**One-seat electric chair on tracks**

**Who and why**
- For people who walk poorly and live or travel where wheels sink: gravel paths, lawns, sand, snow.
- It should look like an armchair, indoors too, and help its rider to stand up.

**Market**
- 120 chairs a year. A premium product.

**Size and mass**
- Passes a doorway 800 mm clear; no longer than 1,200 mm, for home lifts.
- Turns on the spot within a 1.5 m circle.
- 100 kg without its rider.

**Performance**
- One rider of 100 kg.
- Top speed 6 km/h, not more.
- 48 V supply, 800 W of rated drive power.
- 15 km on a charge on level paths.
- Drives up a 10° ramp, and stays parked there with the power off.
- Climbs a 50 mm kerb, drops off one, and crosses a 100 mm gap.
- The powered seat tips at least 25° to help the rider up.
- A helper can free the chair and push it, without tools.

**Strength, to ISO 7176-8**
- 1,000 N down on the middle of either footplate.
- 760 N down on the middle of an armrest.

**Environment and safety**
- Rain, mud and sand; stored indoors.
- No gap that opens at the seat may trap fingers.
- One stop control within the rider's reach cuts every drive.

**Maker and suppliers**
- A small vehicle builder with machining, sheet-metal, welding and assembly shops. Suppliers cast, forge, mould, extrude, heat-treat, plate, upholster and build electronics.

## Design

**What the ground asks of the drive**

My sum of the pieces comes to about 113 kg, so I size for 213 kg with the rider, or 2,090 N. A 10° ramp pulls back with 2,090 × sin 10° = 363 N. A 50 mm drop brings 2,090 × 0.05 = 104 J.

Turning on the spot is harder than climbing. With 532 mm between the end rollers, tracks 570 mm apart and a friction of 0.8, each track must pull 0.8 × 2,090 × 532 / (4 × 570) = 390 N. At a friction of 1.0 it is 490 N.

**Sharing out the width**

From the middle outward, each half holds:
- the chassis, to 224 mm
- the suspension arms
- a track unit, from 244 to 326 mm; its gearbox and motor reach further in
- a 14 mm side panel, ending at 347.5 mm

The chair is 695 mm wide. Belts 100 mm wide instead of 66 would make it 763 mm and leave 18 mm a side in the doorway, too little for a rider who steers by joystick. The price of the narrow build is tight gaps: the arm pins end 2.3 mm from the panels. Whether weld tolerances and side loads leave that much is still to be calculated.

**A belt from small pieces**

A one-piece rubber belt needs a mould for a loop 1.83 m round, for 240 belts a year. I take a bought double-pitch conveyor chain with 72 links of 25.4 mm and screw a natural-rubber segment onto each link. That makes 17,280 equal segments a year, which pays for a small compression mould and for a stamping die for their steel inserts. A worn segment is changed singly.

Five nylon rollers of 104 mm stand 133 mm apart, so a 100 mm gap never takes the ground from more than one. The raised front idler holds the belt's underside 80 mm up, and a 50 mm kerb meets the belt on a ramp of about 37°. An HDPE shoe backs the belt there. Wheels are turned from cast nylon bar; at these numbers no wheel mould pays. A groove 15.5 mm wide leads the chain in rollers and idler.

**Springs across the floor**

Only 20 mm lies between chassis side and track plate, so coil springs don't fit beside the arms. Torsion bars use the idle width under the seat. Two parallel arms of 150 mm carry each track frame and keep it level over 25 mm of travel each way.

Each bar has an 11 mm neck and gives about 10.8 N m a degree. It is wound 5° under the rider and 15° at full bump, where 162 N m makes 16 × 162,000 / (π × 11³) = 620 MPa of shear. That asks for hardened 42CrMo4, ground, peened and preset. Between those angles four bars take up 75 J. But the 165 kg above the arms fall 50 mm and sink 25 mm more: 1,619 × 0.075 = 121 J. Polyurethane buffers must take the other 46 J in 7 mm of squeeze, about 1.6 kN each on average; whether they can has to be worked out, then tested.

**Motor, gears and brake on the track frame**

A motor on the chassis would change the belt's tension with every bump. I mount it on the inner track plate and accept about 24 kg of unsprung mass a side.

One gear stage won't do. At 16.9:1, an 18-tooth pinion of module 1.5 needs a wheel of 456 mm. Two stages, 22:88 and 18:76, fit a milled 6061 case. Gears are hobbed from 16MnCr5, case-hardened and ground in the bore.

- **Speed:** 3,000 / 16.9 = 178 rpm on a 22-tooth sprocket gives 5.96 km/h.
- **Torque:** 1.27 N m at the motor becomes 18 N m at the sprocket after losses, and 55 N m at the driver's limit. On a pitch radius of 89.24 mm that is 202 N a track, 616 N at peak.
- **Keys:** at 55 N m the hub's key bears 85 MPa and the output wheel's 105 MPa.
- **Bearings:** 616 N on the overhung sprocket loads the nearer bearing with about 0.9 kN, before belt tension and the gears' own push. A 6005 is rated above 10 kN.

A worm gear would hold the chair without a brake, but nobody could push it. So a spring-applied 2 N m brake sits on each motor. The pair holds 2 × 2 × 16.89 / 0.08924 = 757 N. A red lever on each comes out at the rear and frees it by hand.

**Helping the rider up**

The seat hinges at its front edge, and a self-locking 3,000 N actuator lifts its rear. A rider in mid-seat needs 981 × 0.203 + 12 = 211 N m. The lever is 158 mm at the start and 201 mm at the top, so at least 474 N m is there. That covers even a rider whose whole weight lies on the rear edge, at 424 N m. A 98 mm extension gives 30°. A folded guard shuts the gap at the front, and a cloth skirt draws out to cover the wedge behind.

**Frame and armchair sides**

The chassis is S235 square tube of 25 mm with laser-cut plates, welded and powder-coated. Most of it needs only saw, laser and drilling jigs.

The large flat sides must not drum or dent. Two 1 mm aluminium skins on a 12 mm honeycomb are about 38 times as stiff as one 3 mm sheet, and lighter. A polished bar bent round the edge closes the core. Covers, trunk and footplates are folded 5052. Seat and back are moulded foam on plywood under sewn leather.

**Wires that move and wires that part**

A 48 V, 15 Ah lithium iron phosphate pack lies left of the spine, the electronics box right of it. Leads leave the box through sealing grommets and glands. Each motor's leads hang in a slack loop, as the track frame moves, and end in one plug. Each body side parts at two plugs in its inner wall. The stop button under the left hand cuts the feed to the contactor, both brakes and the seat actuator. A sensor in the stop rail notices within a degree of tilt that the seat has left its stop, and the controller then bars the drive.

**Building and reaching it again**

1. Weld and coat the chassis; fit arms, levers and bars.
2. Build each track unit on its inner plate, lay the belt round and join it by its connecting link, put on the outer plate, and slide the unit onto its two arm pins.
3. Fit actuator, electronics, battery, footplates, seat and backrest.
4. Bolt on the sides from inside, then front cover, trunk and rear cover.

Two jack screws tension each belt from the front with nothing taken off. With the front cover off and one actuator pin drawn, the seat lifts off battery and electronics, but only as far as its skirt, sewn to the backrest, lets it; to fold it right forward, rear cover, trunk and backrest cushion have to come off too. A track unit comes off only after its body side.

**Verdicts against the brief**

- Doorway: met, 695 mm.
- Length: met, about 990 mm, or 1,025 mm with the idlers fully forward.
- Turning circle: met, about 1.25 m across the rear corners.
- Mass: missed, about 113 kg. The track units are the place to save, but 13 kg is over a quarter of their 48 kg and would take a new design of them. Question to the buyer: is that worth paying for, or may the chair weigh 113 kg?
- Rider of 100 kg: to be tested; the seat's stop rail sees about 60 MPa.
- Speed: met on the level, 5.96 km/h at the drivers' 3,000 rpm. Downhill it isn't shown: 10° feeds back 363 N × 1.65 m/s = 600 W less friction, and with a full battery the two resistors take only 300 W for long. The controller must slow the chair there, or the resistors must grow.
- 48 V and 800 W: met, with two 400 W motors.
- Range: to be tested. 720 Wh over 15 km allows 48 Wh a kilometre; brakes and lit lamps draw 44 W for 2.5 hours, which leaves the motors about 41. If that falls short, the battery must grow.
- Driving up 10°: to be tested. 404 N rated against 363 N leaves little for belt friction, so long ramps draw on the peak and heat the motors. Turning on grippy ground does so too, and must stay short. How long the motors bear either must be settled from their heating before release.
- Parking on 10°: met, 757 N against 363 N.
- Kerb of 50 mm, up and down: to be tested. I expect 50 to 70 mm at most; this is no stair climber.
- Gap of 100 mm: to be tested, above all when braking; at most one roller a side hangs over it.
- Sand, snow and lawns: to be tested. Sunk in to their full width, the belts press with 2,090 / (2 × 532 × 66) = 0.03 N/mm², or 30 kPa; how deep they sink isn't shown.
- Seat tip: met, 30°.
- Pushing without tools: both brakes are freed by hand; the force it takes to push the chair is to be tested.
- Footplate load: to be tested. The rail under it sees about 140 MPa, the plate's webs about 80 MPa. The two hinge screws, pulled sideways by about 2 kN each, are the pieces to watch.
- Armrest load: to be tested; about 95 MPa in the arm rail.
- Getting up with a hand on the console: missed. The console is not meant to be leaned on, but a rider getting up will do so and may push the stick: a fixed hoop round it must take the hand's load into the arm rail. The rail lies 42.5 mm to one side of the stick, so 760 N over the stick twists it with 32 N m. The knob swings out to 27 mm each way on an arm 113 mm wide, and the hoop must still leave room for the fingers and a free way to the buttons. Its shape, bar and feet have to be worked out from that and tested with the armrest. Where the driving hand gets in, a leaning one can too, so the controller also bars the drive while the seat is off its stop; this lock is to be tested. It doesn't help on a level seat: there the rider must switch off before rising, and a label by the power button must say so. The model that follows has neither this hoop, nor the label, nor any cut in mass, and without the hoop, the label and a tested drive lock it can't be released.
- Rain and sand, finger gaps: the electronics box is sealed and the seat's gaps are guarded, to be tested. Motors, battery, actuator, seat sensor, stop button, battery gauge, charge socket and USB socket have no sealing specified yet; they need it before release.
- Stop control: met, one button cuts all three drives.
- 120 a year at a premium price: not costed.

design.py (build123d, millimetres) builds the pieces and their assembly, and ends with product, the parts list, where each made piece names the folder of its shop programs. Its other words: bodies: what moves as one, the first standing still; joins: how the copies of a body hold; joints: a tree, each at 0 in the pose drawn; stops: copies that meet at the end of a range; loops: pins that close a linkage; couples: gears, screws, belts and cables; rolls: how it runs on the floor; springs: their two ends; cables: drawn only; order: each copy with the way it comes from, and how far; show: about six seconds of the product at work; along: threaded on before the wire is fixed; slings: cloth or cord fast to two bodies; bends: pressed aside as the other moves; carries: the load of its use; yearly: how many are made in a year; spec: the ratings, loads, sizes and flows of such a product; drives: what moves each axis; tools: tool points with their payload. Part 1 of 4:

FILE: design.py
"""Tracked armchair: two segmented rubber tracks on torsion bars, a seat that tilts, flat honeycomb sides.

+x is the rider's left, +y the rear, z up. Flat pieces are drawn in XY and stand with their x along the chair's y.
"""
import cmath
import math
from collections import defaultdict
from functools import cache
from itertools import groupby, pairwise

from build123d import *


# ---- Body sides. They lean back on the level chassis; their sizes run from the middle of the panel.
WIDTH = 695
RAKE = 3.5
PANEL_Z = 410  # middle of the panel above the floor
PANEL_L, PANEL_H, PANEL_R = 950, 600, 95
SKIN_T, CORE_T, TRIM_T, TRIM_GAP = 1, 12, 3, 0.5
PANEL_T = CORE_T + 2 * SKIN_T
PANEL_X = WIDTH / 2 - PANEL_T  # inner face
INSERT_D = 20  # potted in the core
WALL_X, WALL_T = 220, 1.5  # the arm's black inner wall, and the chassis' half width
WALL_L, WALL_TOP, WALL_R = 888, 283, 60
CARRIER_T, PAD_T, PAD_W, PAD_EDGE, PAD_END = 2, 26, 113, 11, -40
PAD_X = WALL_X + PAD_W / 2
GUARD_END = -190  # the pad's carrier runs on down at the rear and guards the sprocket
LEDGE, LEDGE_L, TOP_LEDGES_Y, END_LEDGE_Z = 20, 230, (-230, 88), 105  # they carry the pad's outer edge
LEATHER_T = 1
TOP_RAIL_H, TOP_RAIL_MITRE = 20, 35
PILLAR_D, PILLAR_STUD, PILLAR_SPIGOT = 20, 11, (13, 24.8)  # the spigot keeps the side frame's tube from being crushed
WALL_PLUG_L, SOCKET_FACE, SOCKET_TAIL = 46, 4, 15  # IEC 61076-2, M12
WALL_SOCKETS = {"Signal": (-190, 360), "Power": (-150, 360)}  # each body side unplugs here
USB_AT, STOP_BUTTON_AT = (-370, 610), (-345, 660)  # in the left wall, under the rider's hand

# ---- Lamps
LAMP_L, LAMP_W = 327, 28  # the lit window
LAMP_LIP, LAMP_SEAT, LAMP_RIM = 1.5, 3.5, 3.5
LAMP_FLANGE = (372, 58, 4)
LAMP_DEPTH = PANEL_T + LAMP_FLANGE[2]
DIFFUSER_T, LAMP_GASKET_T = 12, 6  # the foam is squeezed by 25%
LAMP_SCREWS = [(x, y) for x in (-171, -57, 57, 171) for y in (-23.5, 23.5)]
LED_BOARD, LAMP_COVER_T, LAMP_PLUG_HOLE = (354, 56), 3, (14, 12)
BOARD_T = 1.6

# ---- Console in the right arm
CONSOLE_Y, CONSOLE_L, CONSOLE_W, CONSOLE_T = -242, 170, 64, 3
CONSOLE_POSTS = [(x, y) for x in (-25, 25) for y in (-78, 78)]
CONSOLE_POST_H = 25
STICK_Y = 45  # from the console's middle
STICK_HOLE, STICK_SCREWS = 40, 35  # joystick module: 40 opening, four M3 on a 35 square
STICK_PIVOT, STICK_THROW, STICK_L, KNOB_D = -12, 16, 46, 28
BUTTONS = [(x, y) for y in (-10, -45) for x in (-12, 12)]  # mode (speed steps, or seat tilt while the stick is held), horn, power, gauge

# ---- Belt: 72 rubber segments on a C2040 double-pitch chain (ISO 1275) with a top plate on each link
LINKS, PITCH = 72, 25.4
CHAIN_ROLLER, CHAIN_PIN, CHAIN_INSIDE, CHAIN_PLATE_T, CHAIN_PLATE_H = 7.92, 3.96, 7.85, 1.5, 12
TOP_PLATE, CHAIN_RISE = (19, 38, 2), 7.6  # the top plate, and its underside above the pins
SEGMENT_W, SEGMENT_H, SEGMENT_L, SEGMENT_DRAFT, SEGMENT_EDGE = 66, 28, 24.4, 3, 3
SEGMENT_INSERT, INSERT_COLLAR, ANCHOR_HOLE, ANCHOR_Y = (14, 46, 3), (7, 1), 4.5, 14
CHAIN_START = 11.2  # y of one pin on the ground run

# ---- Track frame; places are (y, z)
TRACK_X, PLATE_GAP, PLATE_T = 285, 72, 5
INNER_X, OUTER_X = TRACK_X - PLATE_GAP / 2 - PLATE_T, TRACK_X + PLATE_GAP / 2
ROLLER_D, IDLER_D, TIP_WHEEL_D, WHEEL_W = 104, 140, 100, 56
AXLE_Z = SEGMENT_H + ROLLER_D / 2
ROLLERS = [(-300 + 133 * k, AXLE_Z) for k in range(5)]
IDLER, IDLER_TRAVEL = (-405.8, 178), (5, 32)  # back, and forward: as much as takes up a pair of links, 2.8% of the chain
TIP_WHEEL = (420, 92)
SPROCKET = (170, 245)
GROOVE_W, GROOVE_DEEP = 15.5, 15  # leads the chain within 0.7 of the middle
SHIELD_D, SHIELD_T = 58, 2
SEAT_FACE = 14  # each wheel bearing's inner face from the middle
RAMP_SPACER = (-369, 96)
SPACERS = [RAMP_SPACER, (345, 108)]
SPACERS += [(-320, 186), (62, 262), (90, 170)]  # the last two and the stays box in the drive: its first mode, 69 Hz, lies above the segments' 66
SPACER_D, SPIGOT_D, SPIGOT_L = 16, 12, 4.5  # axles and spacers stand in both plates, the spacers as dowels
STAY_SPIGOT = 9
PLATE_EDGE_Z, NOSE_Y = 56, -460
TENSION_BAR, TENSION_NOTCH, JACK_X, JACK_L = (8, 30, 12), 3, 39.5, 70
GUIDE_Y, GUIDE_L, GUIDE_H, GUIDE_SCREWS, GUIDE_RAMP = -135, 160, 30, 110, (20, 4)
SHOE_L, SHOE_H, SHOE_MITRE, SHOE_SCREWS, SHOE_SCREW_DEEP = 68, 38, 35, 36, 8
SLIDE_GAP = 0.1  # between the belt and its guides

# ---- Ball bearings: bore, outside, width, inner ring's outside
B6201, B6004, B6005 = (12, 32, 10, 18.4), (20, 42, 12, 27), (25, 47, 12, 32)
BEARING_FIT, NYLON_FIT = 0.01, 0.08  # k5 journals and N7 seats; seats in nylon are tighter

# ---- Gearbox: z runs outboard from the face that sits on the inner track plate, x from the output to the motor
SPROCKET_TEETH, SPROCKET_T, SPROCKET_TIP, SPROCKET_PCD, SPROCKET_PILOT = 22, 6, 186, 50, 32
TOOTH_BEVEL = (6, 1.5)  # on both faces, as ISO 606 has it: the teeth catch a chain that runs 2.4 off the middle
OUT_MODULE, OUT_TEETH, LAY_PINION_TEETH = 1.5, 76, 18
IN_MODULE, LAY_TEETH, MOTOR_TEETH = 1.25, 88, 22
BACKLASH = 0.1
RATIO = OUT_TEETH / LAY_PINION_TEETH * LAY_TEETH / MOTOR_TEETH  # 16.9: 3000 rpm give 6 km/h
LAY_X = OUT_MODULE * (OUT_TEETH + LAY_PINION_TEETH) / 2
MOTOR_X = LAY_X + IN_MODULE * (LAY_TEETH + MOTOR_TEETH) / 2
CASE_R, CASE_END_R, CASE_WALL, CASE_FLOOR, CASE_DEPTH = 71, 54, 10, 6, 42
NOSE_D, NOSE_H, LAY_BOSS_D, LAY_BOSS_H = 58, 28, 42, 8
SEAL, SEAL_Z, BEARING_Z = (25, 40, 7), 21, 18  # DIN 3760, pressed in last, flush with the nose
SEAL_TRACK, SEAL_LEAD = 24.95, (22.8, 3)  # under the bearing's seat, with a lead-in cone of 20 degrees
GASKET_T, GASKET_SQUEEZE, COVER_T, COVER_FLOOR = 1, 0.2, 16, 5
COVER_Z, END_PLAY = GASKET_SQUEEZE - GASKET_T - CASE_DEPTH, 0.4  # the cover's seats are deeper than their bearings
OUT_WHEEL_Z, OUT_WHEEL_W, LAY_WHEEL_Z, LAY_WHEEL_W, PINION_W = -26, 18, COVER_Z + 1, 12, 14
OUT_WHEEL_BOSS = (36, 29)  # its diameter, and the wheel's whole length
HUB_Z, HUB_FLANGE, HUB_L = 30, (64, 8), 36
OUT_SEAT, WHEEL_SEAT, LAY_SEAT, MOTOR_SHAFT, PINION_BORE = 20, 22, 15, 14, 14.02
WHEEL_FIT = 0.03  # both wheels are pressed on, and keyed too
KEYWAY = {6: (3.5, 2.8), 5: (3, 2.3), 3: (1.8, 1.4)}  # DIN 6885: depth in the shaft and in the hub
MOTOR_SQUARE, MOTOR_L, MOTOR_PILOT, MOTOR_PCD, MOTOR_FLANGE_T = 80, 90, 70, 90, 8  # 80 servo flange
BRAKE_D, BRAKE_L, BRAKE_PCD, BRAKE_BORE = 76, 32, 66, 10
CAP_D, CAP_WALL, CAP_SKIRT, BRAKE_LEAD_Z = 83, 2, 5, 19
RELEASE_D, RELEASE_FLATS, RELEASE_Z = 10, 7, BRAKE_L + 8  # the brake's cam spindle, and where its lever sits
RELEASE_L, RELEASE_T, RELEASE_DOWN, RELEASE_TURN = 170, 4, -15, 25  # down to drive, up to push the chair
RELEASE_SLOT = (8, 165, 302)  # in the rear cover: width, lower and upper end

# ---- Suspension: two trailing arms a side, each on its own torsion bar
PIVOTS = [(-283, 195), (37, 195)]
ARM_L, ARM_ANGLE, ARM_T, ARM_EYE, ARM_ROOT, ARM_TAIL = 150, 22.5, 8, 23, 16, (70, 24)
ARM_RANGE = (-10.8, 10)  # 25 mm down and up
ARM_HUB_D, ARM_HUB_L, ARM_PIN_D, ARM_PIN_SPIGOT = 25, 78, 15, 14
HUB_SEAT, HUB_FLAT, HUB_COLLAR = 28, 12.7, 36  # the flat clocks the spline in the arm; the collar squares the hub and takes the weld
PIN_SHIM, CLIP_PLAY = 1, 0.2  # the shim is picked from 0.5 to 1.5 to leave this play
BAR_D, BAR_L, BAR_X, BAR_STUB, BAR_END_D = 11, 226, 15, 3, 15  # half the chair's width, anchored in the middle
SPLINE_MODULE, SPLINE_TEETH, SPLINE_L, SPLINE_TAPER = 0.5, 33, 16, 8  # involute spline, its root 1.4 times the neck
SPLINE_ANGLE = 25
LEVER_L, LEVER_T, HEIGHT_BOLT = 50, 12, 55  # the bolt has 14 left, 16 degrees, of which the wind-up takes 5
STOP_D, STOP_H, STOP_ARM = 13, 12, 56
BUMP_D, BUMP_H, BUMP_FROM, STOP_PAD = 16, 25, 3, (20, 16.5, 4)  # the bump stop bears from 3 degrees on and is squeezed by 29% at the end
PIVOT_BUSH, PIN_BUSH, SEAT_BUSH = (25, 28, 16.5, 35, 1.5), (15, 17, 9, 23, 1), (12, 14, 9, 20, 1)  # bore, outside, length, flange, its thickness

# ---- Chassis
TUBE, TUBE_WALL, HEAVY_WALL, TUBE_R = 25, 1.5, 2, 3
FLOOR_Z, RAIL_Z = 122.5, 392.5  # middles of the lower and the upper tubes
FLOOR_LOW, FLOOR_TOP, RAIL_TOP = FLOOR_Z - TUBE / 2, FLOOR_Z + TUBE / 2, RAIL_Z + TUBE / 2
RAIL_X = WALL_X - TUBE / 2
FRONT_Y, REAR_Y, POSTS_Y, STOP_RAIL_Y = -300, 440, (-240, -5, 400), 50
LOW_BOLT_Z = 250
SIDE_T, SIDE_TOP, SIDE_END = 4, 230, 74
SPINE_X, SPINE_TOP, SPINE_END = 30, 225, 104
ARM_X = WALL_X + SIDE_T + PIVOT_BUSH[4]
TORSION_TUBE, BUSH_DEPTH = (32, 2.5), 63
ADJUSTER = (76, 20, 12)
LUG_T = 6
SLEEVE_HOLE, SPIGOT_HOLE = 14, 13.5  # a sleeve or a spigot carries each M8 bolt through a tube
COVER_SCREWS, BOX_SCREWS = (-170, 0, 170), (-145, -85)  # x of the screws
SHEET_T, SHEET_R = 1.5, 1.5

# ---- Seat and backrest
SEAT_W, SEAT_FRONT, SEAT_REAR, SEAT_T, CUSHION_R = 430, -350, 85, 72, 20
SEAT_HINGE, SEAT_TILT = (-335, 427), 30
PLY_T, WRAP = 9, 16
SEAT_Z = RAIL_TOP + STOP_H + TUBE  # underside of the seat board
SEAT_ARM_X, SEAT_ARM_T, SEAT_PLAY, HINGE_LUG_T, HINGE_R = 189, 6, 1, 8, 12  # the play a side takes up both weldments' error and coat
HEEL_R, GUARD_GAP = 21, 2.5  # the arm's round heel fills its notch in the guard at every tilt
GUARD_FOOT, GUARD_KNEE, GUARD_L, GUARD_LEAN = 385, 401, 53, 50  # it ends on the hinge, 3 to 6 under the seat at every tilt
SKIRT_FOLD, SKIRT_TAB, SKIRT_R = 170, (78, 56), 2  # y of its fold; its seam ahead of the backrest's rear face
ACTUATOR_L, ACTUATOR_STROKE, ACTUATOR_PIN, TAB_H = 270, 100, 10, 23
ACTUATOR_FOOT = (POSTS_Y[1], FLOOR_TOP + TAB_H)
ACTUATOR_RISE = SEAT_Z - TUBE - TAB_H - ACTUATOR_FOOT[1]
ACTUATOR_HEAD = (ACTUATOR_FOOT[0] - math.sqrt(ACTUATOR_L**2 - ACTUATOR_RISE**2), ACTUATOR_FOOT[1] + ACTUATOR_RISE)
SEAT_TUBES_Y = (-270, ACTUATOR_HEAD[0], STOP_RAIL_Y)
BOLT_X, SEAT_STOP_X = 150, 110
BACK_LEAN, BACK_L, BACK_T, BACK_TOP = 20, 440, 96, (335, 852)  # the last is its rear upper corner
BACK_RAILS, BACK_POST_END = (230, 380), 172  # down the backrest from its top

# ---- Footplates
FOOT_Y, FOOT_L, FOOT_IN, FOOT_OUT, FOOT_TOP = -388, 154, 18, 178, 175
FOOT_T, FOOT_R, MAT_T = 4, 5, 3
FOOT_RAIL_Z, FOOT_RAIL_END = FLOOR_TOP + TUBE / 2, -466
FOOT_PIVOT, FOOT_PIN_D, FOOT_PIN_L, FOOT_EAR_R, FOOT_LUG_T = (RAIL_X, 171), 8, 10, 9, 12  # x, z
FOOT_WASHER = (16, 8.4, 1.6)  # one on each face of an ear
FOOT_GUARD = (-470, 148, 196)  # the chassis side's nose, between foot and belt: its front end, lower and upper edge

# ---- Trunk and rear
TRUNK_DEPTH, TRUNK_H, TRUNK_Z = 140, 255, RAIL_TOP
TRUNK_SCREWS = (320, 375)  # y, over both seat rails
DOOR_T, DOOR_PIVOT, DOOR_OPEN, DOOR_PIN = 2, (-201, 430), 98, 5
LOCK_DROP, LOCK_D, LOCK_CAM, LOCK_GRIP = 31, 19, 35, 16.2
CATCH, CATCH_SCREWS, STRIKE, KNOB_X = (40, 13, 13), 30, (30, 12, 1.2), 190
REAR_LAMP_Z, CHARGE_AT = 335, (110, 250)

# ---- Battery and electrics
BAY_X, BAY_Y = 115, -121  # the battery lies left of the spine, the electronics right of it
BATTERY, BATTERY_PAD_T, STRAP, STRAP_Y = (140, 250, 170), 3, (25, 1.5), 60
BOX, BOX_T, BOX_LIP = (148, 268, 118), 2, 16
LID_GASKET_T, LID_SPACER = 3, (8, 4.3, 2)  # the spacers leave the foam squeezed by a third
BOX_ENTRIES, ENTRY_Z = (-52.5, -17.5, 17.5, 52.5), 96  # grommets in front, glands behind
GROMMET, GLAND_HOLE = (20, 6, 25, 7.5), 20.3  # the grommet's hole, its two bores, its rim, and the bores apart
DRIVER_BOARD, DRIVER_AT = (68, 108), [(-35, 73), (35, 73)]
MAIN_BOARD, MAIN_AT = (136, 84), (0, -26)
DRIVER_PLUGS = {"supply": (-14, -47.5), "control": (10, -47.5), "phases": (-17.5, 33), "hall": (-15.5, 46), "resistor": (17.5, 46)}
GAP_PAD, GAP_PAD_AT = (30, 24, 9), (-17.5, 5)  # squeezed by 1, it leads the bridge's heat into the box's floor
RESISTOR, RESISTOR_X, RESISTOR_SCREWS = (140, 40, 20), 100, 160
MAIN_PLUGS = {"right driver": (-50, 34), "right brake": (-33, 34), "rear lamp": (-18, 34), "seat sensor": (-2, 34), "charger": (11, 34), "left brake": (33, 34), "left driver": (50, 34),
              "console": (-44, -34), "power switch": (-23, -34), "left arm": (-7, -34), "stop": (12, -34), "actuator": (29, -34), "converter": (48, -34), "battery": (58, -21), "coil": (58, 20)}
LED_PLUG = (140, 7)
BOARD_INSET, STANDOFF_H = 4.5, 10
CONTACTOR_AT, FUSE_AT, UNIT_SCREWS = (32, -94), (-38, -94), 52
CONVERTER, CONVERTER_SCREWS, LID_SCREWS = (74, 74, 32), 88, 100

# ---- Standard fasteners
COARSE = {3: 0.5, 4: 0.7, 5: 0.8, 6: 1, 8: 1.25}
CLEAR = {3: 3.4, 4: 4.5, 5: 5.5, 6: 6.6, 8: 9}
CAP_HEAD = {3: (5.5, 2.5), 4: (7, 3), 5: (8.5, 4), 6: (10, 5), 8: (13, 6)}  # ISO 4762: diameter, key
BUTTON_HEAD = {3: (5.7, 1.65, 2), 4: (7.6, 2.2, 2.5), 5: (9.5, 2.75, 3), 6: (10.5, 3.3, 4), 8: (14, 4.4, 5)}  # ISO 7380: diameter, height, key
NUTS = {3: (5.5, 2.4), 5: (8, 4.7), 8: (13, 6.8)}  # ISO 4032: across flats, height
E_CLIPS = {8: (16, 1), 9: (18.5, 1.1), 12: (23, 1.3)}  # DIN 6799, by groove: outside, thickness
TAPPING_D, TAPPING_PILOT, CLINCH_HOLE = 4.2, 3.3, 5.4
ACCESS = {CLEAR[4]: 9, CLEAR[5]: 13, CLEAR[6]: 11}  # a screw's head or a nut passes a tube's near wall and bears on its far one

UP = (Align.CENTER, Align.CENTER, Align.MIN)
DOWN = (Align.CENTER, Align.CENTER, Align.MAX)


# ======== Places that follow from the sizes
def polar(length, degrees, start=(0, 0)):
    return (start[0] + length * math.cos(math.radians(degrees)), start[1] + length * math.sin(math.radians(degrees)))


def swung(point, degrees, origin=(0, 0)):
    """A point of a frame that is turned by degrees and lies at origin."""
    return polar(point[1], degrees + 90, polar(point[0], degrees, origin))


def raked(y, z):
    """A point of the body side, as (y, z) of the chair."""
    return swung((y, z), -RAKE, (0, PANEL_Z))


def on_side(y, z):
    """A point of the chair, as seen from the middle of the panel."""
    return swung((y, z - PANEL_Z), RAKE)


def on_back(down, behind=0):
    """A point so far down the backrest's rear face and so far behind it."""
    return swung((behind, -down), -BACK_LEAN, BACK_TOP)


def crossing(a, a_degrees, b, b_degrees):
    """Where two lines meet."""
    along = swung((b[0] - a[0], b[1] - a[1]), -b_degrees)[1] / math.sin(math.radians(a_degrees - b_degrees))
    return polar(along, a_degrees, a)


def chain_pins():
    """The chain's pins as y + z i, each link laid taut round the wheels, and how many lie before the top run."""
    apothem = PITCH / 2 / math.tan(math.pi / SPROCKET_TEETH)
    first, last = [(complex(*at), ROLLER_D / 2 - CHAIN_RISE) for at in (ROLLERS[0], ROLLERS[-1])]
    idler, sprocket = (complex(*IDLER), IDLER_D / 2 - CHAIN_RISE), (complex(*SPROCKET), apothem)

    def laid(wheels, hand):
        pins = [complex(CHAIN_START, SEGMENT_H + CHAIN_RISE)]
        heading = lambda wheel: cmath.phase(wheel[0] - pins[-1]) - hand * math.asin(wheel[1] / abs(wheel[0] - pins[-1]))
        for wheel, following in pairwise(wheels):
            while hand * math.sin(heading(following) - heading(wheel)) > 0:
                pins.append(pins[-1] + cmath.rect(PITCH, heading(wheel)))
        return pins

    rear, front = laid([last, sprocket, idler], 1), laid([first, idler, sprocket], -1)
    run = LINKS + 2 - len(rear) - len(front)
    return rear + [rear[-1] + (front[-1] - rear[-1]) * k / run for k in range(1, run)] + front[:0:-1], len(rear)


PINS, TOP_RUN = chain_pins()
SPROCKET_TURN = math.degrees(cmath.phase(PINS[TOP_RUN - 1] - complex(*SPROCKET)))  # a tooth gap lies at this angle
TOP_SLOPE = math.degrees(cmath.phase(PINS[TOP_RUN] - PINS[TOP_RUN + 1]))
GUIDE_AT = swung((0, CHAIN_RISE - SLIDE_GAP), TOP_SLOPE, crossing((PINS[TOP_RUN].real, PINS[TOP_RUN].imag), TOP_SLOPE, (GUIDE_Y, 0), 90))
GUIDE_HOLES = [(x, -GUIDE_H / 2) for x in (-GUIDE_SCREWS / 2, GUIDE_SCREWS / 2)]
RAMP = min(pairwise(PINS), key=lambda link: abs(sum(link) / 2 - complex(*RAMP_SPACER)))  # the link under the ramp's spacer
RAMP_SLOPE = math.degrees(cmath.phase(RAMP[1] - RAMP[0]))
SHOE_AT = swung((0, SLIDE_GAP - CHAIN_RISE), RAMP_SLOPE, crossing((RAMP[0].real, RAMP[0].imag), RAMP_SLOPE, RAMP_SPACER, RAMP_SLOPE + 90))
SHOE_BORE = (0, math.dist(SHOE_AT, RAMP_SPACER))
SHOE_HOLES = [(x, SHOE_SCREW_DEEP) for x in (-SHOE_SCREWS / 2, SHOE_SCREWS / 2)]
ARM_PINS = [polar(ARM_L, -ARM_ANGLE, at) for at in PIVOTS]
SCREW_R, END_SCREW_R = CASE_R - CASE_WALL / 2, CASE_END_R - CASE_WALL / 2
CASE_SCREWS = [*(polar(SCREW_R, a) for a in (100, 155, 205, 260)), (LAY_X, SCREW_R), (LAY_X, -SCREW_R), *(polar(END_SCREW_R, a, (MOTOR_X, 0)) for a in (-76, 0, 76))]
CASE_DOWELS = [polar(SCREW_R, 180), (LAY_X - 14, SCREW_R)]
CASE_MOUNTS = [*(polar(SCREW_R, a) for a in (130, 230)), (15, SCREW_R), (15, -SCREW_R), *(polar(END_SCREW_R, a, (MOTOR_X, 0)) for a in (-40, 40))]
MOTOR_SCREWS = [polar(MOTOR_PCD / 2, 45 + 90 * k) for k in range(4)]
STAYS = [(SPROCKET[0] + x, SPROCKET[1] + y) for x, y in CASE_MOUNTS[-2:]]
BRAKE_SCREWS = [polar(BRAKE_PCD / 2, 120 * k) for k in range(3)]
RELEASE_X = INNER_X + COVER_Z - COVER_T - MOTOR_L - RELEASE_Z
RESISTOR_HOLES = [s * RESISTOR_X + e * RESISTOR_SCREWS / 2 for s in (-1, 1) for e in (-1, 1)]
FOOT_EARS = (FOOT_Y - FOOT_L / 2, FOOT_Y + FOOT_L / 2 - FOOT_T)  # y of their front faces
TOP_RAIL_Z = WALL_TOP - TOP_RAIL_H / 2
BACK_BOLT = crossing(raked(0, TOP_RAIL_Z), -RAKE, on_back(0, LEATHER_T + TUBE / 2), 90 - BACK_LEAN)
BACK_FOOT = crossing((0, RAIL_TOP), 0, BACK_BOLT, 90 - BACK_LEAN)
TOP_PILLARS = [raked(-370, TOP_RAIL_Z), raked(-90, TOP_RAIL_Z)]
CHASSIS_BOLTS = [(POSTS_Y[0], RAIL_Z), (POSTS_Y[2], RAIL_Z), (POSTS_Y[2], LOW_BOLT_Z), BACK_BOLT]
END_PILLARS = [raked(PILLAR_D / 2 - WALL_L / 2, PAD_END + 15), raked(WALL_L / 2 - PILLAR_D / 2, GUARD_END + 15)]  # behind both ends of the pad's carrier
PILLARS = TOP_PILLARS + CHASSIS_BOLTS + END_PILLARS
PILLAR_L = PANEL_X - WALL_X - WALL_T - TUBE
CARRIER_STUDS = [(WALL_X + WALL_T + TUBE / 2 - PAD_X, y) for y in (-320, -20, 330)]
UPRIGHT_FEET = [(POSTS_Y[0], RAIL_Z - 20), (POSTS_Y[2], LOW_BOLT_Z - 20)]
SEAT_Y, SEAT_L = (SEAT_FRONT + SEAT_REAR) / 2, SEAT_REAR - SEAT_FRONT
SEAT_BOLTS = [(x, y - SEAT_Y) for x in (-BOLT_X, BOLT_X) for y in SEAT_TUBES_Y[::2]]
BACK_BOLTS = [(x, BACK_L / 2 - down) for x in (-BOLT_X, BOLT_X) for down in BACK_RAILS]


# ======== Sketches and cutters that several pieces use
def half_section(*points):
    """The half section of a round piece, from (radius, z) corners."""
    with BuildSketch(Plane.XZ) as sketch:
        Polygon(*points, align=None)
    return sketch.sketch


def stepped(steps, lead=0.5, bore=0):
    """The half section of a shaft from (diameter, from z, to z) steps, with a lead-in at both ends."""
    corners = [(d / 2, z) for d, *ends in steps for z in ends]
    (r0, z0), (r1, z1) = corners[0], corners[-1]
    outside = [(r0 - lead, z0), (r0, z0 + lead), *corners[1:-1], (r1, z1 - lead), (r1 - lead, z1)]
    inside = [(bore / 2 + lead, z1), (bore / 2, z1 - lead), (bore / 2, z0 + lead), (bore / 2 + lead, z0)] if bore else [(0, z1), (0, z0)]
    return half_section(*outside, *inside)


def clip_groove(d, size, z, end):
    """The steps of a shaft's end from z on: an E-clip's groove, then a stub."""
    width = E_CLIPS[size][1] + 0.05
    return [(size, z, z + width), (d, z + width, end)]


def mirrored(steps):
    """Steps for z < 0 from those for z > 0."""
    return [(d, -b, -a) for d, a, b in reversed(steps)]


@cache
def tapped(d, depth):
    """A blind tapped hole, down from z = 0."""
    core, drilled = round(d - COARSE[d], 1) / 2, depth + 3 * COARSE[d]
    with BuildPart() as hole:
        revolve(half_section((0, 0), (d / 2, 0), (d / 2, -depth), (core, -depth), (core, -drilled), (0, -drilled - 0.6 * core)), Axis.Z)
    return hole.part


def link_outline(a, ra, b, rb):
    """Two circles and the tangents between them."""
    heading = math.degrees(math.atan2(b[1] - a[1], b[0] - a[0]))
    lean = math.degrees(math.acos((ra - rb) / math.dist(a, b)))
    with BuildSketch() as sketch:
        with BuildLine():
            ThreePointArc(polar(ra, heading + lean, a), polar(ra, heading + 180, a), polar(ra, heading - lean, a))
            Line(polar(ra, heading - lean, a), polar(rb, heading - lean, b))
            ThreePointArc(polar(rb, heading - lean, b), polar(rb, heading, b), polar(rb, heading + lean, b))
            Line(polar(rb, heading + lean, b), polar(ra, heading + lean, a))
        make_face()
    return sketch.sketch


def rounded(radius, *corners):
    """A polygon with all its corners rounded."""
    area = sum(a[0] * b[1] - a[1] * b[0] for a, b in pairwise((*corners, corners[0])))
    with BuildSketch() as sketch:
        Polygon(*(corners if area > 0 else corners[::-1]), align=None)
        fillet(sketch.vertices(), radius)
    return sketch.sketch


def folded(t, r, *corners):
    """The section of a folded sheet, from the corners of its right face; r is the inner radius of its bends."""
    legs = [cmath.rect(1, cmath.phase(complex(*b) - complex(*a))) for a, b in pairwise(corners)]
    pairs = list(pairwise([legs[0], *legs, legs[-1]]))
    left = [complex(*corner) + 2j * t / (before + after).conjugate() for corner, (before, after) in zip(corners, pairs)]
    left = [(p.real, p.imag) for p in left]
    with BuildSketch() as sketch:
        Polygon(*corners, *reversed(left), align=None)
        for on_right, on_left, (before, after) in list(zip(corners, left, pairs))[1:-1]:
            inside, outside = (on_left, on_right) if (after / before).imag > 0 else (on_right, on_left)
            fillet(sketch.vertices().sort_by_distance(inside)[0], r)
            fillet(sketch.vertices().sort_by_distance(outside)[0], r + t)
    return sketch.sketch


def flank(module, teeth, thinner, pressure):
    """Three points (radius, degrees from the tooth's middle) of an involute flank, from the root up."""
    pitch, alpha = module * teeth / 2, math.radians(pressure)
    base = pitch * math.cos(alpha)
    involute = lambda r: math.tan(math.acos(base / r)) - math.acos(base / r)
    low, tip = max(base, pitch - 1.25 * module), pitch + module
    return [(r, math.degrees((math.pi * module / 2 - thinner) / (2 * pitch) + involute(pitch) - involute(r))) for r in (low, (low + tip) / 2, tip)]


@cache
def tooth_gaps(module, teeth, pressure=20, thinner=BACKLASH):
    """What a hob cuts out of a blank; a tooth points along +x."""
    side = flank(module, teeth, thinner, pressure)
    root, clear, edges = module * (teeth / 2 - 1.25), side[-1][0] + module, []
    foot = side[0][1] + (0.3 * (180 / teeth - side[0][1]) if root < side[0][0] else 0)
    for k in range(teeth):
        at = lambda r, a: polar(r, 360 * k / teeth + a)
        for hand in (1, -1):
            edges += [Edge.make_three_point_arc(*(at(r, hand * a) for r, a in side)), Edge.make_line(at(side[-1][0], hand * side[-1][1]), at(clear, 0))]
            if root < side[0][0]:
                edges.append(Edge.make_line(at(root, hand * foot), at(side[0][0], hand * side[0][1])))
        edges.append(Edge.make_line(at(root, foot), at(root, 360 / teeth - foot)))
    return Face(Wire.make_circle(clear + 1), Wire.combine(edges))


SPLINE_D, SPLINE_BORE = SPLINE_MODULE * (SPLINE_TEETH + 2), 15.5
SPLINE_FLANK = [(r + more, a) for (r, a), more in zip(flank(SPLINE_MODULE, SPLINE_TEETH, -0.04, SPLINE_ANGLE), (0, 0, 0.08))]
SPLINE_HOLE = [polar(r, 360 * k / SPLINE_TEETH + hand * a) for k in range(SPLINE_TEETH) for hand in (-1, 1) for r, a in SPLINE_FLANK[::-hand]]


def hub_keyway(bore, key):
    with BuildSketch() as sketch:
        Rectangle(bore / 2 + KEYWAY[key][1], key, align=(Align.MIN, Align.CENTER))
    return sketch.sketch


def shaft_keyway(d, key, length, z):
    """The floor of a keyway on the +x side of a shaft, facing out."""
    with BuildSketch(Plane((d / 2 - KEYWAY[key][0], 0, z), (0, 0, 1), (1, 0, 0))) as sketch:
        SlotOverall(length, key)
    return sketch.sketch


def tube_section(w, h, wall):
    with BuildSketch() as sketch:
        RectangleRounded(w, h, TUBE_R)
        RectangleRounded(w - 2 * wall, h - 2 * wall, TUBE_R - wall, mode=Mode.SUBTRACT)
    return sketch.sketch


def flange(width, height, t, r, wider=0, lip=0):
    """A bend that starts at the origin toward +x and the flange that rises from it; lip: a second bend outward at its top."""
    with BuildPart() as part:
        with BuildSketch(Plane.XZ):
            with Locations((0, r + t)):
                Circle(r + t)
                Circle(r, mode=Mode.SUBTRACT)
            Rectangle(r + t, r + t, align=Align.MIN, mode=Mode.INTERSECT)
        extrude(amount=width / 2, both=True)
        top = height - (r + t if lip else 0)
        with Locations((r + t / 2, 0, r + t)):
            Box(t, width + 2 * wider, top - r - t, align=UP)
        if lip:
            with Locations(Location((2 * r + t, 0, height), (180, 0, 180))):
                add(flange(width + 2 * wider, r + t + 0.5, t, r))
            with Locations((2 * r + t, 0, height - t)):
                Box(lip - r, width + 2 * wider, t, align=(Align.MIN, Align.CENTER, Align.MIN))
    return part.part


def edges_of(w, l, inset):
    """Where the four bends of a tray start: its +x and -x side, and its +y and -y side."""
    return [Location((s * (w / 2 - inset), 0, 0), (0, 0, 90 - 90 * s)) for s in (1, -1)], [Location((0, s * (l / 2 - inset), 0), (0, 0, 90 * s)) for s in (1, -1)]


def along_x(*points):
    """Places for a cylinder that lies along x, from (y, z) or (x, y, z)."""
    return Locations(*(Location((0, *p)[-3:], (0, 90, 0)) for p in points))


def along_y(*points):
    """Places for a cylinder that lies along y, from (x, y, z)."""
    return Locations(*(Location(p, (90, 0, 0)) for p in points))


def board_holes(size):
    return [(x * (size[0] / 2 - BOARD_INSET), y * (size[1] / 2 - BOARD_INSET)) for x in (-1, 1) for y in (-1, 1)]


# ======== Belt
def insert_outline():
    with BuildSketch() as sketch:
        RectangleRounded(*SEGMENT_INSERT[:2], 2)
        with Locations((0, -ANCHOR_Y), (0, ANCHOR_Y)):
            Circle(ANCHOR_HOLE / 2, mode=Mode.SUBTRACT)  # the rubber keys through these
    return sketch.sketch


def make_segment_insert():
    with BuildPart() as insert:
        extrude(insert_outline(), SEGMENT_INSERT[2])
        Cylinder(INSERT_COLLAR[0] / 2, SEGMENT_INSERT[2] + INSERT_COLLAR[1], align=UP)
        Hole(2)  # M4
    return insert.part


def segment_outside():
    with BuildPart() as block:
        with BuildSketch(Plane.YZ):
            with BuildLine():
                ThreePointArc((-SEGMENT_W / 2, 0), (0, SEGMENT_H), (SEGMENT_W / 2, 0))
                Line((SEGMENT_W / 2, 0), (-SEGMENT_W / 2, 0))
            make_face()
        extrude(amount=SEGMENT_L, both=True)
        with BuildSketch(Plane.XZ):
            Trapezoid(SEGMENT_L, 2 * SEGMENT_H, 90 - SEGMENT_DRAFT, align=(Align.CENTER, Align.MIN))
        extrude(amount=SEGMENT_W, both=True, mode=Mode.INTERSECT)
        fillet([e for e in block.edges() if e.geom_type != GeomType.LINE], SEGMENT_EDGE)
    return block.part


SEGMENT_RECESS = (TOP_PLATE[0] + 0.3, TOP_PLATE[1] + 0.3, TOP_PLATE[2])  # keys it on the link's top plate
SCREW_ROOM = SEGMENT_INSERT[2] + INSERT_COLLAR[1] + 1


def make_track_segment():
    with BuildPart() as segment:
        add(segment_outside())
        Box(*SEGMENT_RECESS, align=UP, mode=Mode.SUBTRACT)
        extrude(Pos(0, 0, TOP_PLATE[2]) * insert_outline(), SEGMENT_INSERT[2], mode=Mode.SUBTRACT)
        with Locations((0, 0, TOP_PLATE[2])):
            Cylinder(INSERT_COLLAR[0] / 2, SEGMENT_INSERT[2] + INSERT_COLLAR[1], align=UP, mode=Mode.SUBTRACT)
            Cylinder(2, SCREW_ROOM, align=UP, mode=Mode.SUBTRACT)
    return segment.part


# ======== Track frame
def track_plate_holes():
    """What both plates of a track frame have."""
    with BuildSketch() as holes:
        with Locations(*ROLLERS, TIP_WHEEL):
            Circle(SPIGOT_D / 2 + 0.15)
        with Locations(*SPACERS):
            Circle(SPIGOT_D / 2)
        with Locations((NOSE_Y, IDLER[1])):  # the idler's axle slides in this fork, and the tension bar lies across its mouth
            SlotCenterToCenter(2 * (IDLER[0] + IDLER_TRAVEL[0] + 2 - NOSE_Y), SPIGOT_D + 0.3)
            Rectangle(2 * TENSION_NOTCH, TENSION_BAR[1] + 0.5)
        with Locations(*(swung(at, TOP_SLOPE, GUIDE_AT) for at in GUIDE_HOLES)):
            Circle(5 / 2)
        with Locations(*ARM_PINS):
            Circle(PIN_BUSH[1] / 2)
        add(rounded(10, (-295, 135), (-185, 135), (-185, 242), (-295, 200)))  # windows
        add(rounded(10, (-115, 135), (-55, 135), (-55, 170), (-90, 170), (-90, 252), (-160, 240), (-160, 175)))
    return holes.sketch


PLATE_FOOT = [(NOSE_Y, 150), (-443, 104), (-372, 62), (-300, PLATE_EDGE_Z), (262, PLATE_EDGE_Z), (296, 72), (442, 70), (442, 114), (350, 135), (364, 200), (364, 292)]
FENDER = [(-350, 289), (NOSE_Y, 271)]  # the outer plate's nose rises to the top of the belt
DRIVE_NOTCH = [(326, 292), (305, 160), (110, 190), (80, 280)]  # the sprocket's screws are reached through it
LAMP_NOTCH = [(44, 280), (44, 182), (-62, 182), (-62, 305)]  # the lamp clears it by 8 at both ends of the suspension's travel


def make_outer_track_plate():
    with BuildPart() as plate:
        with BuildSketch():
            add(rounded(14, *PLATE_FOOT, *DRIVE_NOTCH, *LAMP_NOTCH, *FENDER))
            add(track_plate_holes(), mode=Mode.SUBTRACT)
            with Locations(*STAYS):
                Circle(CLEAR[5] / 2, mode=Mode.SUBTRACT)
            add(rounded(10, (-410, 222), (-330, 222), (-235, 255), (-340, 262), (-410, 250)), mode=Mode.SUBTRACT)
        extrude(amount=PLATE_T)
    return plate.part


def make_inner_track_plate():
    with BuildPart() as plate:
        with BuildSketch():
            add(rounded(14, *PLATE_FOOT, (240, 322), (140, 322), (-62, 305), (-200, 281), (-320, 212), (NOSE_Y, 206)))
            add(track_plate_holes(), mode=Mode.SUBTRACT)
            add(rounded(10, (-62, 195), (25, 195), (25, 278), (-62, 268)), mode=Mode.SUBTRACT)
            with Locations(*(swung(at, RAMP_SLOPE, SHOE_AT) for at in SHOE_HOLES)):
                Circle(5 / 2, mode=Mode.SUBTRACT)
            with Locations(SPROCKET):
                Circle(NOSE_D / 2 + 0.15, mode=Mode.SUBTRACT)  # pilots the gearbox
                with Locations((LAY_X, 0)):
                    Circle(LAY_BOSS_D / 2 + 0.25, mode=Mode.SUBTRACT)  # clocks it
                with Locations(*CASE_MOUNTS):
                    Circle(CLEAR[5] / 2, mode=Mode.SUBTRACT)
            with Locations(*STAYS):
                Circle(STAY_SPIGOT / 2 + 0.15, mode=Mode.SUBTRACT)
        extrude(amount=PLATE_T)
    return plate.part


def wheel(d, edge, groove):
    """A nylon wheel with two bearing seats and a recess for each dirt shield."""
    half, seat, recess = WHEEL_W / 2, (B6201[1] - NYLON_FIT) / 2, SEAT_FACE + B6201[2] + 0.5
    side = [(seat - 3, SEAT_FACE), (seat, SEAT_FACE), (seat, recess - 0.5), (seat + 0.5, recess), (SHIELD_D / 2 + 0.5, recess), (SHIELD_D / 2 + 0.5, half), (d / 2, half)]
    with BuildPart() as part:
        revolve(half_section(*side, *((r, -z) for r, z in reversed(side))), Axis.Z)
        fillet(part.edges().filter_by(GeomType.CIRCLE).group_by(SortBy.RADIUS)[-1], edge)
        if groove:
            with BuildSketch():
                Circle(d)
                Circle(d / 2 - GROOVE_DEEP, mode=Mode.SUBTRACT)
            extrude(amount=GROOVE_W / 2, both=True, mode=Mode.SUBTRACT)
    return part.part


def make_road_roller():
    return wheel(ROLLER_D, 3, True)


def make_front_idler():
    return wheel(IDLER_D, 3, True)


def make_anti_tip_wheel():
    return wheel(TIP_WHEEL_D, 16, False)


def both_ends(length):
    return Locations((0, 0, length / 2), Location((0, 0, -length / 2), (180, 0, 0)))


AXLE_L, IDLER_AXLE_L, AXLE_TAP = PLATE_GAP + 2 * SPIGOT_L, 2 * JACK_X + 12, 17


def axle_section(length):
    journal = [(B6201[0] + BEARING_FIT, SEAT_FACE, length / 2)]
    return stepped([*mirrored(journal), (15, -SEAT_FACE, SEAT_FACE), *journal])


def make_wheel_axle():
    with BuildPart() as axle:
        revolve(axle_section(AXLE_L), Axis.Z)
        with both_ends(AXLE_L):
            add(tapped(8, AXLE_TAP), mode=Mode.SUBTRACT)
    return axle.part


def make_idler_axle():
    with BuildPart() as axle:
        revolve(axle_section(IDLER_AXLE_L), Axis.Z)
        with along_x((0, JACK_X), (0, -JACK_X)):
            Cylinder(6 / 2, 2 * SPIGOT_D, mode=Mode.SUBTRACT)  # M6 jack screws
    return axle.part


def make_axle_collar():
    """Clamps a bearing's inner ring; its disc keeps sand out of the wheel."""
    length = PLATE_GAP / 2 - SEAT_FACE - B6201[2]
    with BuildPart() as collar:
        revolve(stepped([(17, 0, 1.5), (SHIELD_D, 1.5, 1.5 + SHIELD_T), (18, 1.5 + SHIELD_T, length)], 0.3, B6201[0] + 0.2), Axis.Z)
    return collar.part


def make_plate_spacer():
    spigot = [(SPIGOT_D - 0.05, PLATE_GAP / 2, AXLE_L / 2)]
    with BuildPart() as spacer:
        revolve(stepped([*mirrored(spigot), (SPACER_D, -PLATE_GAP / 2, PLATE_GAP / 2), *spigot]), Axis.Z)
        with both_ends(AXLE_L):
            add(tapped(8, AXLE_TAP), mode=Mode.SUBTRACT)
    return spacer.part


def make_case_stay():
    """One long screw draws the outer plate, this stay and the inner plate against the gear case."""
    with BuildPart() as stay:
        revolve(stepped([(STAY_SPIGOT, -SPIGOT_L, 0), (SPACER_D, 0, PLATE_GAP)]), Axis.Z)
        Hole(CLEAR[5] / 2)
    return stay.part


def make_tension_bar():
    with BuildPart() as bar:
        Box(*TENSION_BAR)
        with along_x((0, 0)):
            Cylinder(CLEAR[6] / 2, TENSION_BAR[0], mode=Mode.SUBTRACT)
    return bar.part


def make_ramp_shoe():
    """Takes a kerb's push on the belt between idler and first roller; the belt slides on its face at y = 0."""
    with BuildPart() as shoe:
        with BuildSketch():
            Trapezoid(SHOE_L, SHOE_H, 90 - SHOE_MITRE, align=(Align.CENTER, Align.MIN))
            with Locations(SHOE_BORE):
                Circle(SPACER_D / 2 + 0.25, mode=Mode.SUBTRACT)
        extrude(amount=PLATE_GAP / 2, both=True)
        Box(SHOE_L, 2 * GROOVE_DEEP, GROOVE_W, mode=Mode.SUBTRACT)
        with Locations(*((x, y, z) for x, y in SHOE_HOLES for z in (-PLATE_GAP / 2, PLATE_GAP / 2))):
            Cylinder(TAPPING_PILOT / 2, 32, mode=Mode.SUBTRACT)
    return shoe.part


def guide_outline():
    half, (run, drop) = GUIDE_L / 2, GUIDE_RAMP
    return [(-half, -GUIDE_H), (half, -GUIDE_H), (half, -drop), (half - run, 0), (run - half, 0), (-half, -drop)]


def make_return_guide():
    with BuildPart() as guide:
        with BuildSketch():
            Polygon(*guide_outline(), align=None)
        extrude(amount=PLATE_GAP / 2, both=True)
        Box(GUIDE_L, 2 * GROOVE_DEEP, GROOVE_W, mode=Mode.SUBTRACT)
        with Locations(*((x, y, z) for x, y in GUIDE_HOLES for z in (-PLATE_GAP / 2, PLATE_GAP / 2))):
            Cylinder(TAPPING_PILOT / 2, 32, mode=Mode.SUBTRACT)
    return guide.part


# ======== Track drive
def sprocket_blank():
    pitch_r, seat = PITCH / 2 / math.sin(math.pi / SPROCKET_TEETH), CHAIN_ROLLER / 2 + 0.2
    with BuildPart() as sprocket:
        with BuildSketch():
            Circle(SPROCKET_TIP / 2)
            with PolarLocations(pitch_r, SPROCKET_TEETH):
                add(link_outline((0, 0), seat, (8, 0), seat + 2.5), mode=Mode.SUBTRACT)  # the flanks open by 18 degrees
            Circle(SPROCKET_PILOT / 2 + 0.15, mode=Mode.SUBTRACT)
            with PolarLocations(SPROCKET_PCD / 2, 4, 45):
                Circle(CLEAR[6] / 2, mode=Mode.SUBTRACT)
            with PolarLocations(55, 6):
                Circle(20, mode=Mode.SUBTRACT)
        extrude(amount=SPROCKET_T)
    return sprocket.part


def make_sprocket():
    with BuildPart() as sprocket:
        add(sprocket_blank())
        (run, drop), tip = TOOTH_BEVEL, SPROCKET_TIP / 2
        for face, inward in ((0, 1), (SPROCKET_T, -1)):
            revolve(half_section((tip - run, face), (tip + run, face + 2 * inward * drop), (tip + run, face)), Axis.Z, mode=Mode.SUBTRACT)
    return sprocket.part


def make_sprocket_hub():
    with BuildPart() as hub:
        revolve(stepped([(HUB_FLANGE[0], 0, HUB_FLANGE[1]), (SPROCKET_PILOT, HUB_FLANGE[1], HUB_L)], bore=OUT_SEAT + 0.02), Axis.Z)
        extrude(hub_keyway(OUT_SEAT, 6), HUB_L, mode=Mode.SUBTRACT)
        with PolarLocations(SPROCKET_PCD / 2, 4, 45):
            Hole(6 / 2)
    return hub.part


WHEEL_END = OUT_WHEEL_Z + OUT_WHEEL_BOSS[1]
WHEEL_KEY, HUB_KEY = (25, WHEEL_END - 14), (32, HUB_Z + 17.5)  # length, z; at 55 N m their flanks bear 105 and 85 MPa
LAY_KEY = (10, LAY_WHEEL_Z + 5.5)
OUT_STEPS = [(OUT_SEAT + BEARING_FIT, COVER_Z - B6004[2], OUT_WHEEL_Z + 0.5), (WHEEL_SEAT + WHEEL_FIT, OUT_WHEEL_Z + 1.5, WHEEL_END), (30, WHEEL_END, BEARING_Z - B6005[2]),
             (B6005[0] + BEARING_FIT, BEARING_Z - B6005[2], BEARING_Z), (SEAL_TRACK, BEARING_Z, HUB_Z - SEAL_LEAD[1]), (SEAL_LEAD[0], HUB_Z), (OUT_SEAT, HUB_Z, HUB_Z + HUB_L - 0.5)]


def make_output_shaft():
    with BuildPart() as shaft:
        revolve(stepped(OUT_STEPS), Axis.Z)
        for seat, key in ((WHEEL_SEAT, WHEEL_KEY), (OUT_SEAT, HUB_KEY)):
            extrude(shaft_keyway(seat, 6, *key), 6, mode=Mode.SUBTRACT)
        with Locations((0, 0, OUT_STEPS[-1][2])):
            add(tapped(8, 15), mode=Mode.SUBTRACT)
    return shaft.part


LIGHTENING = 25


def gear(module, teeth, width, bore, key, holes=0, boss=None):
    steps = [(module * (teeth + 2), 0, width), *([(boss[0], width, boss[1])] if boss else [])]
    with BuildPart() as part:
        revolve(stepped(steps, 0.4, bore), Axis.Z)
        extrude(tooth_gaps(module, teeth), width, mode=Mode.SUBTRACT)
        extrude(hub_keyway(bore, key), steps[-1][2], mode=Mode.SUBTRACT)
        if holes:
            with PolarLocations(33, 6, 30):
                Hole(holes / 2)
    return part.part


def make_output_wheel():
    return gear(OUT_MODULE, OUT_TEETH, OUT_WHEEL_W, WHEEL_SEAT, 6, LIGHTENING, OUT_WHEEL_BOSS)


def make_lay_wheel():
    return gear(IN_MODULE, LAY_TEETH, LAY_WHEEL_W, LAY_SEAT, 5, LIGHTENING)


def make_motor_pinion():
    return gear(IN_MODULE, MOTOR_TEETH, PINION_W, PINION_BORE, 5)


LAY_PINION = (OUT_WHEEL_Z - 1, OUT_WHEEL_Z + OUT_WHEEL_W + 1)
LAY_STEPS = [(B6201[0] + BEARING_FIT, COVER_Z - B6201[2], LAY_WHEEL_Z), (LAY_SEAT + WHEEL_FIT, LAY_WHEEL_Z, LAY_WHEEL_Z + LAY_WHEEL_W), (22, LAY_WHEEL_Z + LAY_WHEEL_W, LAY_PINION[0]),
             (OUT_MODULE * (LAY_PINION_TEETH + 2), *LAY_PINION), (17, LAY_PINION[1], -CASE_FLOOR), (B6201[0] + BEARING_FIT, -CASE_FLOOR, B6201[2] - CASE_FLOOR)]


def make_layshaft():
    with BuildPart() as shaft:
        revolve(stepped(LAY_STEPS), Axis.Z)
        extrude(Pos(0, 0, LAY_PINION[0]) * tooth_gaps(OUT_MODULE, LAY_PINION_TEETH), LAY_PINION[1] - LAY_PINION[0], mode=Mode.SUBTRACT)
        extrude(shaft_keyway(LAY_SEAT, 5, *LAY_KEY), 5, mode=Mode.SUBTRACT)
    return shaft.part


def make_shaft_sleeve():
    with BuildPart() as sleeve:
        revolve(stepped([(25, 0, OUT_WHEEL_Z - COVER_Z)], 0.3, OUT_SEAT + 0.2), Axis.Z)
    return sleeve.part


def case_outline(inset=0):
    with BuildSketch() as sketch:
        add(link_outline((0, 0), CASE_R - inset, (LAY_X, 0), CASE_R - inset))
        add(link_outline((LAY_X, 0), CASE_R - inset, (MOTOR_X, 0), CASE_END_R - inset))
    return sketch.sketch


def bores(floor, way, *steps):
    """The half section of a stepped bore from the face at z = floor: (diameter, depth), with a lead-in."""
    corners, start = [], 0
    for d, depth in steps:
        corners += [(d / 2, start), (d / 2, depth)]
        start = depth
    corners[:1] = [(0, 0), (steps[0][0] / 2 + 0.5, 0), (steps[0][0] / 2, 0.5)]
    return half_section(*((r, floor + way * z) for r, z in [*corners, (0, start)]))


OUT_BORE = [(B6005[1] - BEARING_FIT, CASE_FLOOR + BEARING_Z), (SEAL[1], CASE_FLOOR + NOSE_H)]
LAY_BORE = [(B6201[1] - BEARING_FIT, B6201[2]), (B6201[1] - 5, B6201[2] + 1)]
COVER_BORE = [(B6004[1] - BEARING_FIT, B6004[2] + END_PLAY), (B6004[1] - 6, B6004[2] + END_PLAY + 1)]
COVER_LAY_BORE = [(d, depth + END_PLAY) for d, depth in LAY_BORE]
DOWEL_D, DOWEL_L, DOWEL_HOLE, DOWEL_SLIP = 5, 16, 4.98, 5.03
PILOT_BORE, MOTOR_TAPS = MOTOR_PILOT + 0.04, [(MOTOR_X + x, y) for x, y in MOTOR_SCREWS]


def seat_at(x, section):
    with BuildPart() as cutter:
        revolve(Pos(x, 0, 0) * section, Axis((x, 0, 0), (0, 0, 1)))
    return cutter.part


def make_gear_case():
    with BuildPart() as case:
        extrude(case_outline(), -CASE_DEPTH)
        extrude(Pos(0, 0, -CASE_FLOOR) * case_outline(CASE_WALL), -CASE_DEPTH, mode=Mode.SUBTRACT)
        Cylinder(NOSE_D / 2, NOSE_H, align=UP)
        with Locations((LAY_X, 0)):
            Cylinder(LAY_BOSS_D / 2, LAY_BOSS_H, align=UP)
        add(seat_at(0, bores(-CASE_FLOOR, 1, *OUT_BORE)), mode=Mode.SUBTRACT)
        add(seat_at(0, bores(NOSE_H, -1, (SEAL[1], SEAL[2]))), mode=Mode.SUBTRACT)
        add(seat_at(LAY_X, bores(-CASE_FLOOR, 1, *LAY_BORE)), mode=Mode.SUBTRACT)
        with Locations(*CASE_MOUNTS):
            add(tapped(5, 13), mode=Mode.SUBTRACT)
        with Locations(*(Location((x, y, -CASE_DEPTH), (180, 0, 0)) for x, y in CASE_SCREWS)):
            add(tapped(5, 11), mode=Mode.SUBTRACT)
        with Locations(*((x, y, -CASE_DEPTH) for x, y in CASE_DOWELS)):
            Cylinder(DOWEL_HOLE / 2, DOWEL_L / 2, align=UP, mode=Mode.SUBTRACT)
    return case.part

def cover_pocket():
    """Takes weight out of the cover, round its bearing bosses and the motor's face."""
    with BuildSketch() as sketch:
        add(link_outline((0, 0), CASE_R - CASE_WALL, (LAY_X, 0), CASE_R - CASE_WALL))
        add(link_outline((0, 0), B6004[1] / 2 + 6, (LAY_X, 0), B6201[1] / 2 + 6), mode=Mode.SUBTRACT)
        with Locations((LAY_X - 1, 0)):
            Rectangle(2 * CASE_R, 3 * CASE_R, align=(Align.MIN, Align.CENTER), mode=Mode.SUBTRACT)
        fillet(sketch.vertices().group_by(Axis.X)[-1], 9)
    return sketch.sketch


def make_gear_cover():
    with BuildPart() as cover:
        extrude(case_outline(), -COVER_T)
        extrude(cover_pocket(), COVER_FLOOR - COVER_T, mode=Mode.SUBTRACT)
        add(seat_at(0, bores(0, -1, *COVER_BORE)), mode=Mode.SUBTRACT)
        add(seat_at(LAY_X, bores(0, -1, *COVER_LAY_BORE)), mode=Mode.SUBTRACT)
        add(seat_at(MOTOR_X, bores(0, -1, (PILOT_BORE, COVER_T))), mode=Mode.SUBTRACT)
        with Locations(*(Location((x, y, -COVER_T), (180, 0, 0)) for x, y in MOTOR_TAPS)):
            add(tapped(5, 10), mode=Mode.SUBTRACT)
        with Locations(*CASE_SCREWS):
            Hole(CLEAR[5] / 2)
        with Locations(*CASE_DOWELS):
            Hole(DOWEL_SLIP / 2)
    return cover.part


def make_case_gasket():
    with BuildPart() as gasket:
        with BuildSketch():
            add(case_outline())
            add(case_outline(CASE_WALL), mode=Mode.SUBTRACT)
            with Locations(*CASE_SCREWS, *CASE_DOWELS):
                Circle(CLEAR[5] / 2, mode=Mode.SUBTRACT)
        extrude(amount=GASKET_T)
    return gasket.part


MOTOR_D = 79.5
CAP_BORE, CAP_OPENING, CAP_LEAD_HOLE = BRAKE_D + 1, 25, 5


def make_brake_cap():
    """Its floor is bedded in sealant on the brake's closed back, its skirt on the motor, and the lead in its hole."""
    length = CAP_WALL + BRAKE_L + CAP_SKIRT
    with BuildPart() as cap:
        Cylinder(CAP_D / 2, length, align=DOWN)
        chamfer(cap.edges().sort_by(Axis.Z)[-1], 1)
        add(seat_at(0, bores(-length, 1, (MOTOR_D + 0.2, CAP_SKIRT + 0.5), (CAP_BORE, length - CAP_WALL))), mode=Mode.SUBTRACT)
        Hole(CAP_OPENING / 2)  # the release spindle comes through
        with along_x((-CAP_BORE / 2, 0, BRAKE_LEAD_Z - BRAKE_L - CAP_WALL)):
            Cylinder(CAP_LEAD_HOLE / 2, 10, mode=Mode.SUBTRACT)
        with Locations(*BRAKE_SCREWS):
            Hole(CLEAR[4] / 2)
    return cap.part


def release_flats(play):
    with BuildSketch() as sketch:
        Circle(RELEASE_D / 2 + play)
        Rectangle(2 * RELEASE_D, RELEASE_FLATS + 2 * play, mode=Mode.INTERSECT)
    return sketch.sketch


def make_release_lever():
    with BuildPart() as lever:
        with BuildSketch():
            add(link_outline((0, 0), 11, (RELEASE_L, 0), 6))
            with Locations((RELEASE_L - 5, 0)):
                SlotOverall(34, 22)  # the grip
            add(release_flats(0.1), mode=Mode.SUBTRACT)
        extrude(amount=RELEASE_T)
    return lever.part


# ======== Suspension
BAR_NECK, SPLINE_PLAY = BAR_L / 2 - BAR_STUB - SPLINE_L - SPLINE_TAPER, 0.06


def make_torsion_bar():
    face = BAR_L / 2 - BAR_STUB
    end = [(SPLINE_D, face - SPLINE_L, face), *clip_groove(BAR_END_D, 12, face, BAR_L / 2)]
    with BuildPart() as bar:
        revolve(stepped([*mirrored(end), (BAR_D, -BAR_NECK, BAR_NECK), *end]), Axis.Z)
        for z in (-face, BAR_NECK):
            extrude(Pos(0, 0, z) * tooth_gaps(SPLINE_MODULE, SPLINE_TEETH, SPLINE_ANGLE, SPLINE_PLAY), face - BAR_NECK, mode=Mode.SUBTRACT)
    return bar.part


HUB_RELIEF, HUB_RELIEF_DEPTH = 19, 60  # drilled clear behind the spline
BAR_FACE = BAR_X + BAR_L - BAR_STUB
HUB_X = BAR_FACE - 0.3
HUB_STEPS = [(ARM_HUB_D - 0.05, -ARM_HUB_L, ARM_X - HUB_X), (HUB_SEAT, ARM_X - HUB_X, ARM_X + ARM_T - HUB_X), (HUB_COLLAR, ARM_X + ARM_T - HUB_X, 0)]


def make_arm_hub():
    with BuildPart() as hub:
        revolve(stepped(HUB_STEPS, bore=SPLINE_BORE), Axis.Z)
        with Locations((HUB_FLAT, 0, HUB_STEPS[1][1])):
            Box(HUB_SEAT, HUB_SEAT, ARM_T, align=(Align.MIN, Align.CENTER, Align.MIN), mode=Mode.SUBTRACT)
        point = HUB_RELIEF_DEPTH + 0.3 * HUB_RELIEF - ARM_HUB_L
        revolve(half_section((0, point), (0, -ARM_HUB_L), (HUB_RELIEF / 2, -ARM_HUB_L), (HUB_RELIEF / 2, HUB_RELIEF_DEPTH - ARM_HUB_L)), Axis.Z, mode=Mode.SUBTRACT)
        with BuildSketch():
            Polygon(*SPLINE_HOLE, align=None)
        extrude(amount=ARM_HUB_L, both=True, mode=Mode.SUBTRACT)
    return hub.part


def make_trailing_arm():
    with BuildSketch() as seat:
        Circle(HUB_SEAT / 2 + 0.1)
        with Locations((HUB_FLAT + 0.1, 0)):
            Rectangle(HUB_SEAT, HUB_SEAT, align=(Align.MIN, Align.CENTER), mode=Mode.SUBTRACT)
    with BuildPart() as arm:
        with BuildSketch():
            add(link_outline((0, 0), ARM_ROOT, (ARM_L, 0), 12))
            add(link_outline((0, 0), ARM_EYE, (ARM_L / 3, 0), 14))
            add(rounded(2, (-ARM_TAIL[1] / 2, 0), (ARM_TAIL[1] / 2, 0), (ARM_TAIL[1] / 2, -ARM_TAIL[0]), (-ARM_TAIL[1] / 2, -ARM_TAIL[0])))  # works between the stops
            add(seat.sketch, rotation=ARM_ANGLE, mode=Mode.SUBTRACT)
            with Locations((ARM_L, 0)):
                Circle(ARM_PIN_SPIGOT / 2 + 0.1, mode=Mode.SUBTRACT)
        extrude(amount=ARM_T)
    return arm.part


def make_stop_pad():
    with BuildPart() as pad:
        with BuildSketch():
            RectangleRounded(*STOP_PAD[:2], 2)
        extrude(amount=STOP_PAD[2])
    return pad.part


PIN_COLLAR, PIN_CLIP = INNER_X - PIN_BUSH[4] - PIN_SHIM - ARM_X, OUTER_X + PLATE_T + PIN_BUSH[4] + CLIP_PLAY - ARM_X


def make_arm_pin():
    d = ARM_PIN_D - 0.05
    with BuildPart() as pin:
        revolve(stepped([(ARM_PIN_SPIGOT, 0, ARM_T), (20, ARM_T, PIN_COLLAR), (d, PIN_COLLAR, PIN_CLIP), *clip_groove(d, 12, PIN_CLIP, PIN_CLIP + 4)], 0.8), Axis.Z)
    return pin.part


LEVER_PAD = 8  # the face that the ride-height screw bears on, above the bar


def make_anchor_lever():
    with BuildPart() as lever:
        with BuildSketch():
            add(rounded(3, (0, -14), (LEVER_L + 8, -4), (LEVER_L + 8, LEVER_PAD), (0, LEVER_PAD)))
            Circle(16)
            Polygon(*SPLINE_HOLE, align=None, mode=Mode.SUBTRACT)
        extrude(amount=LEVER_T)
    return lever.part
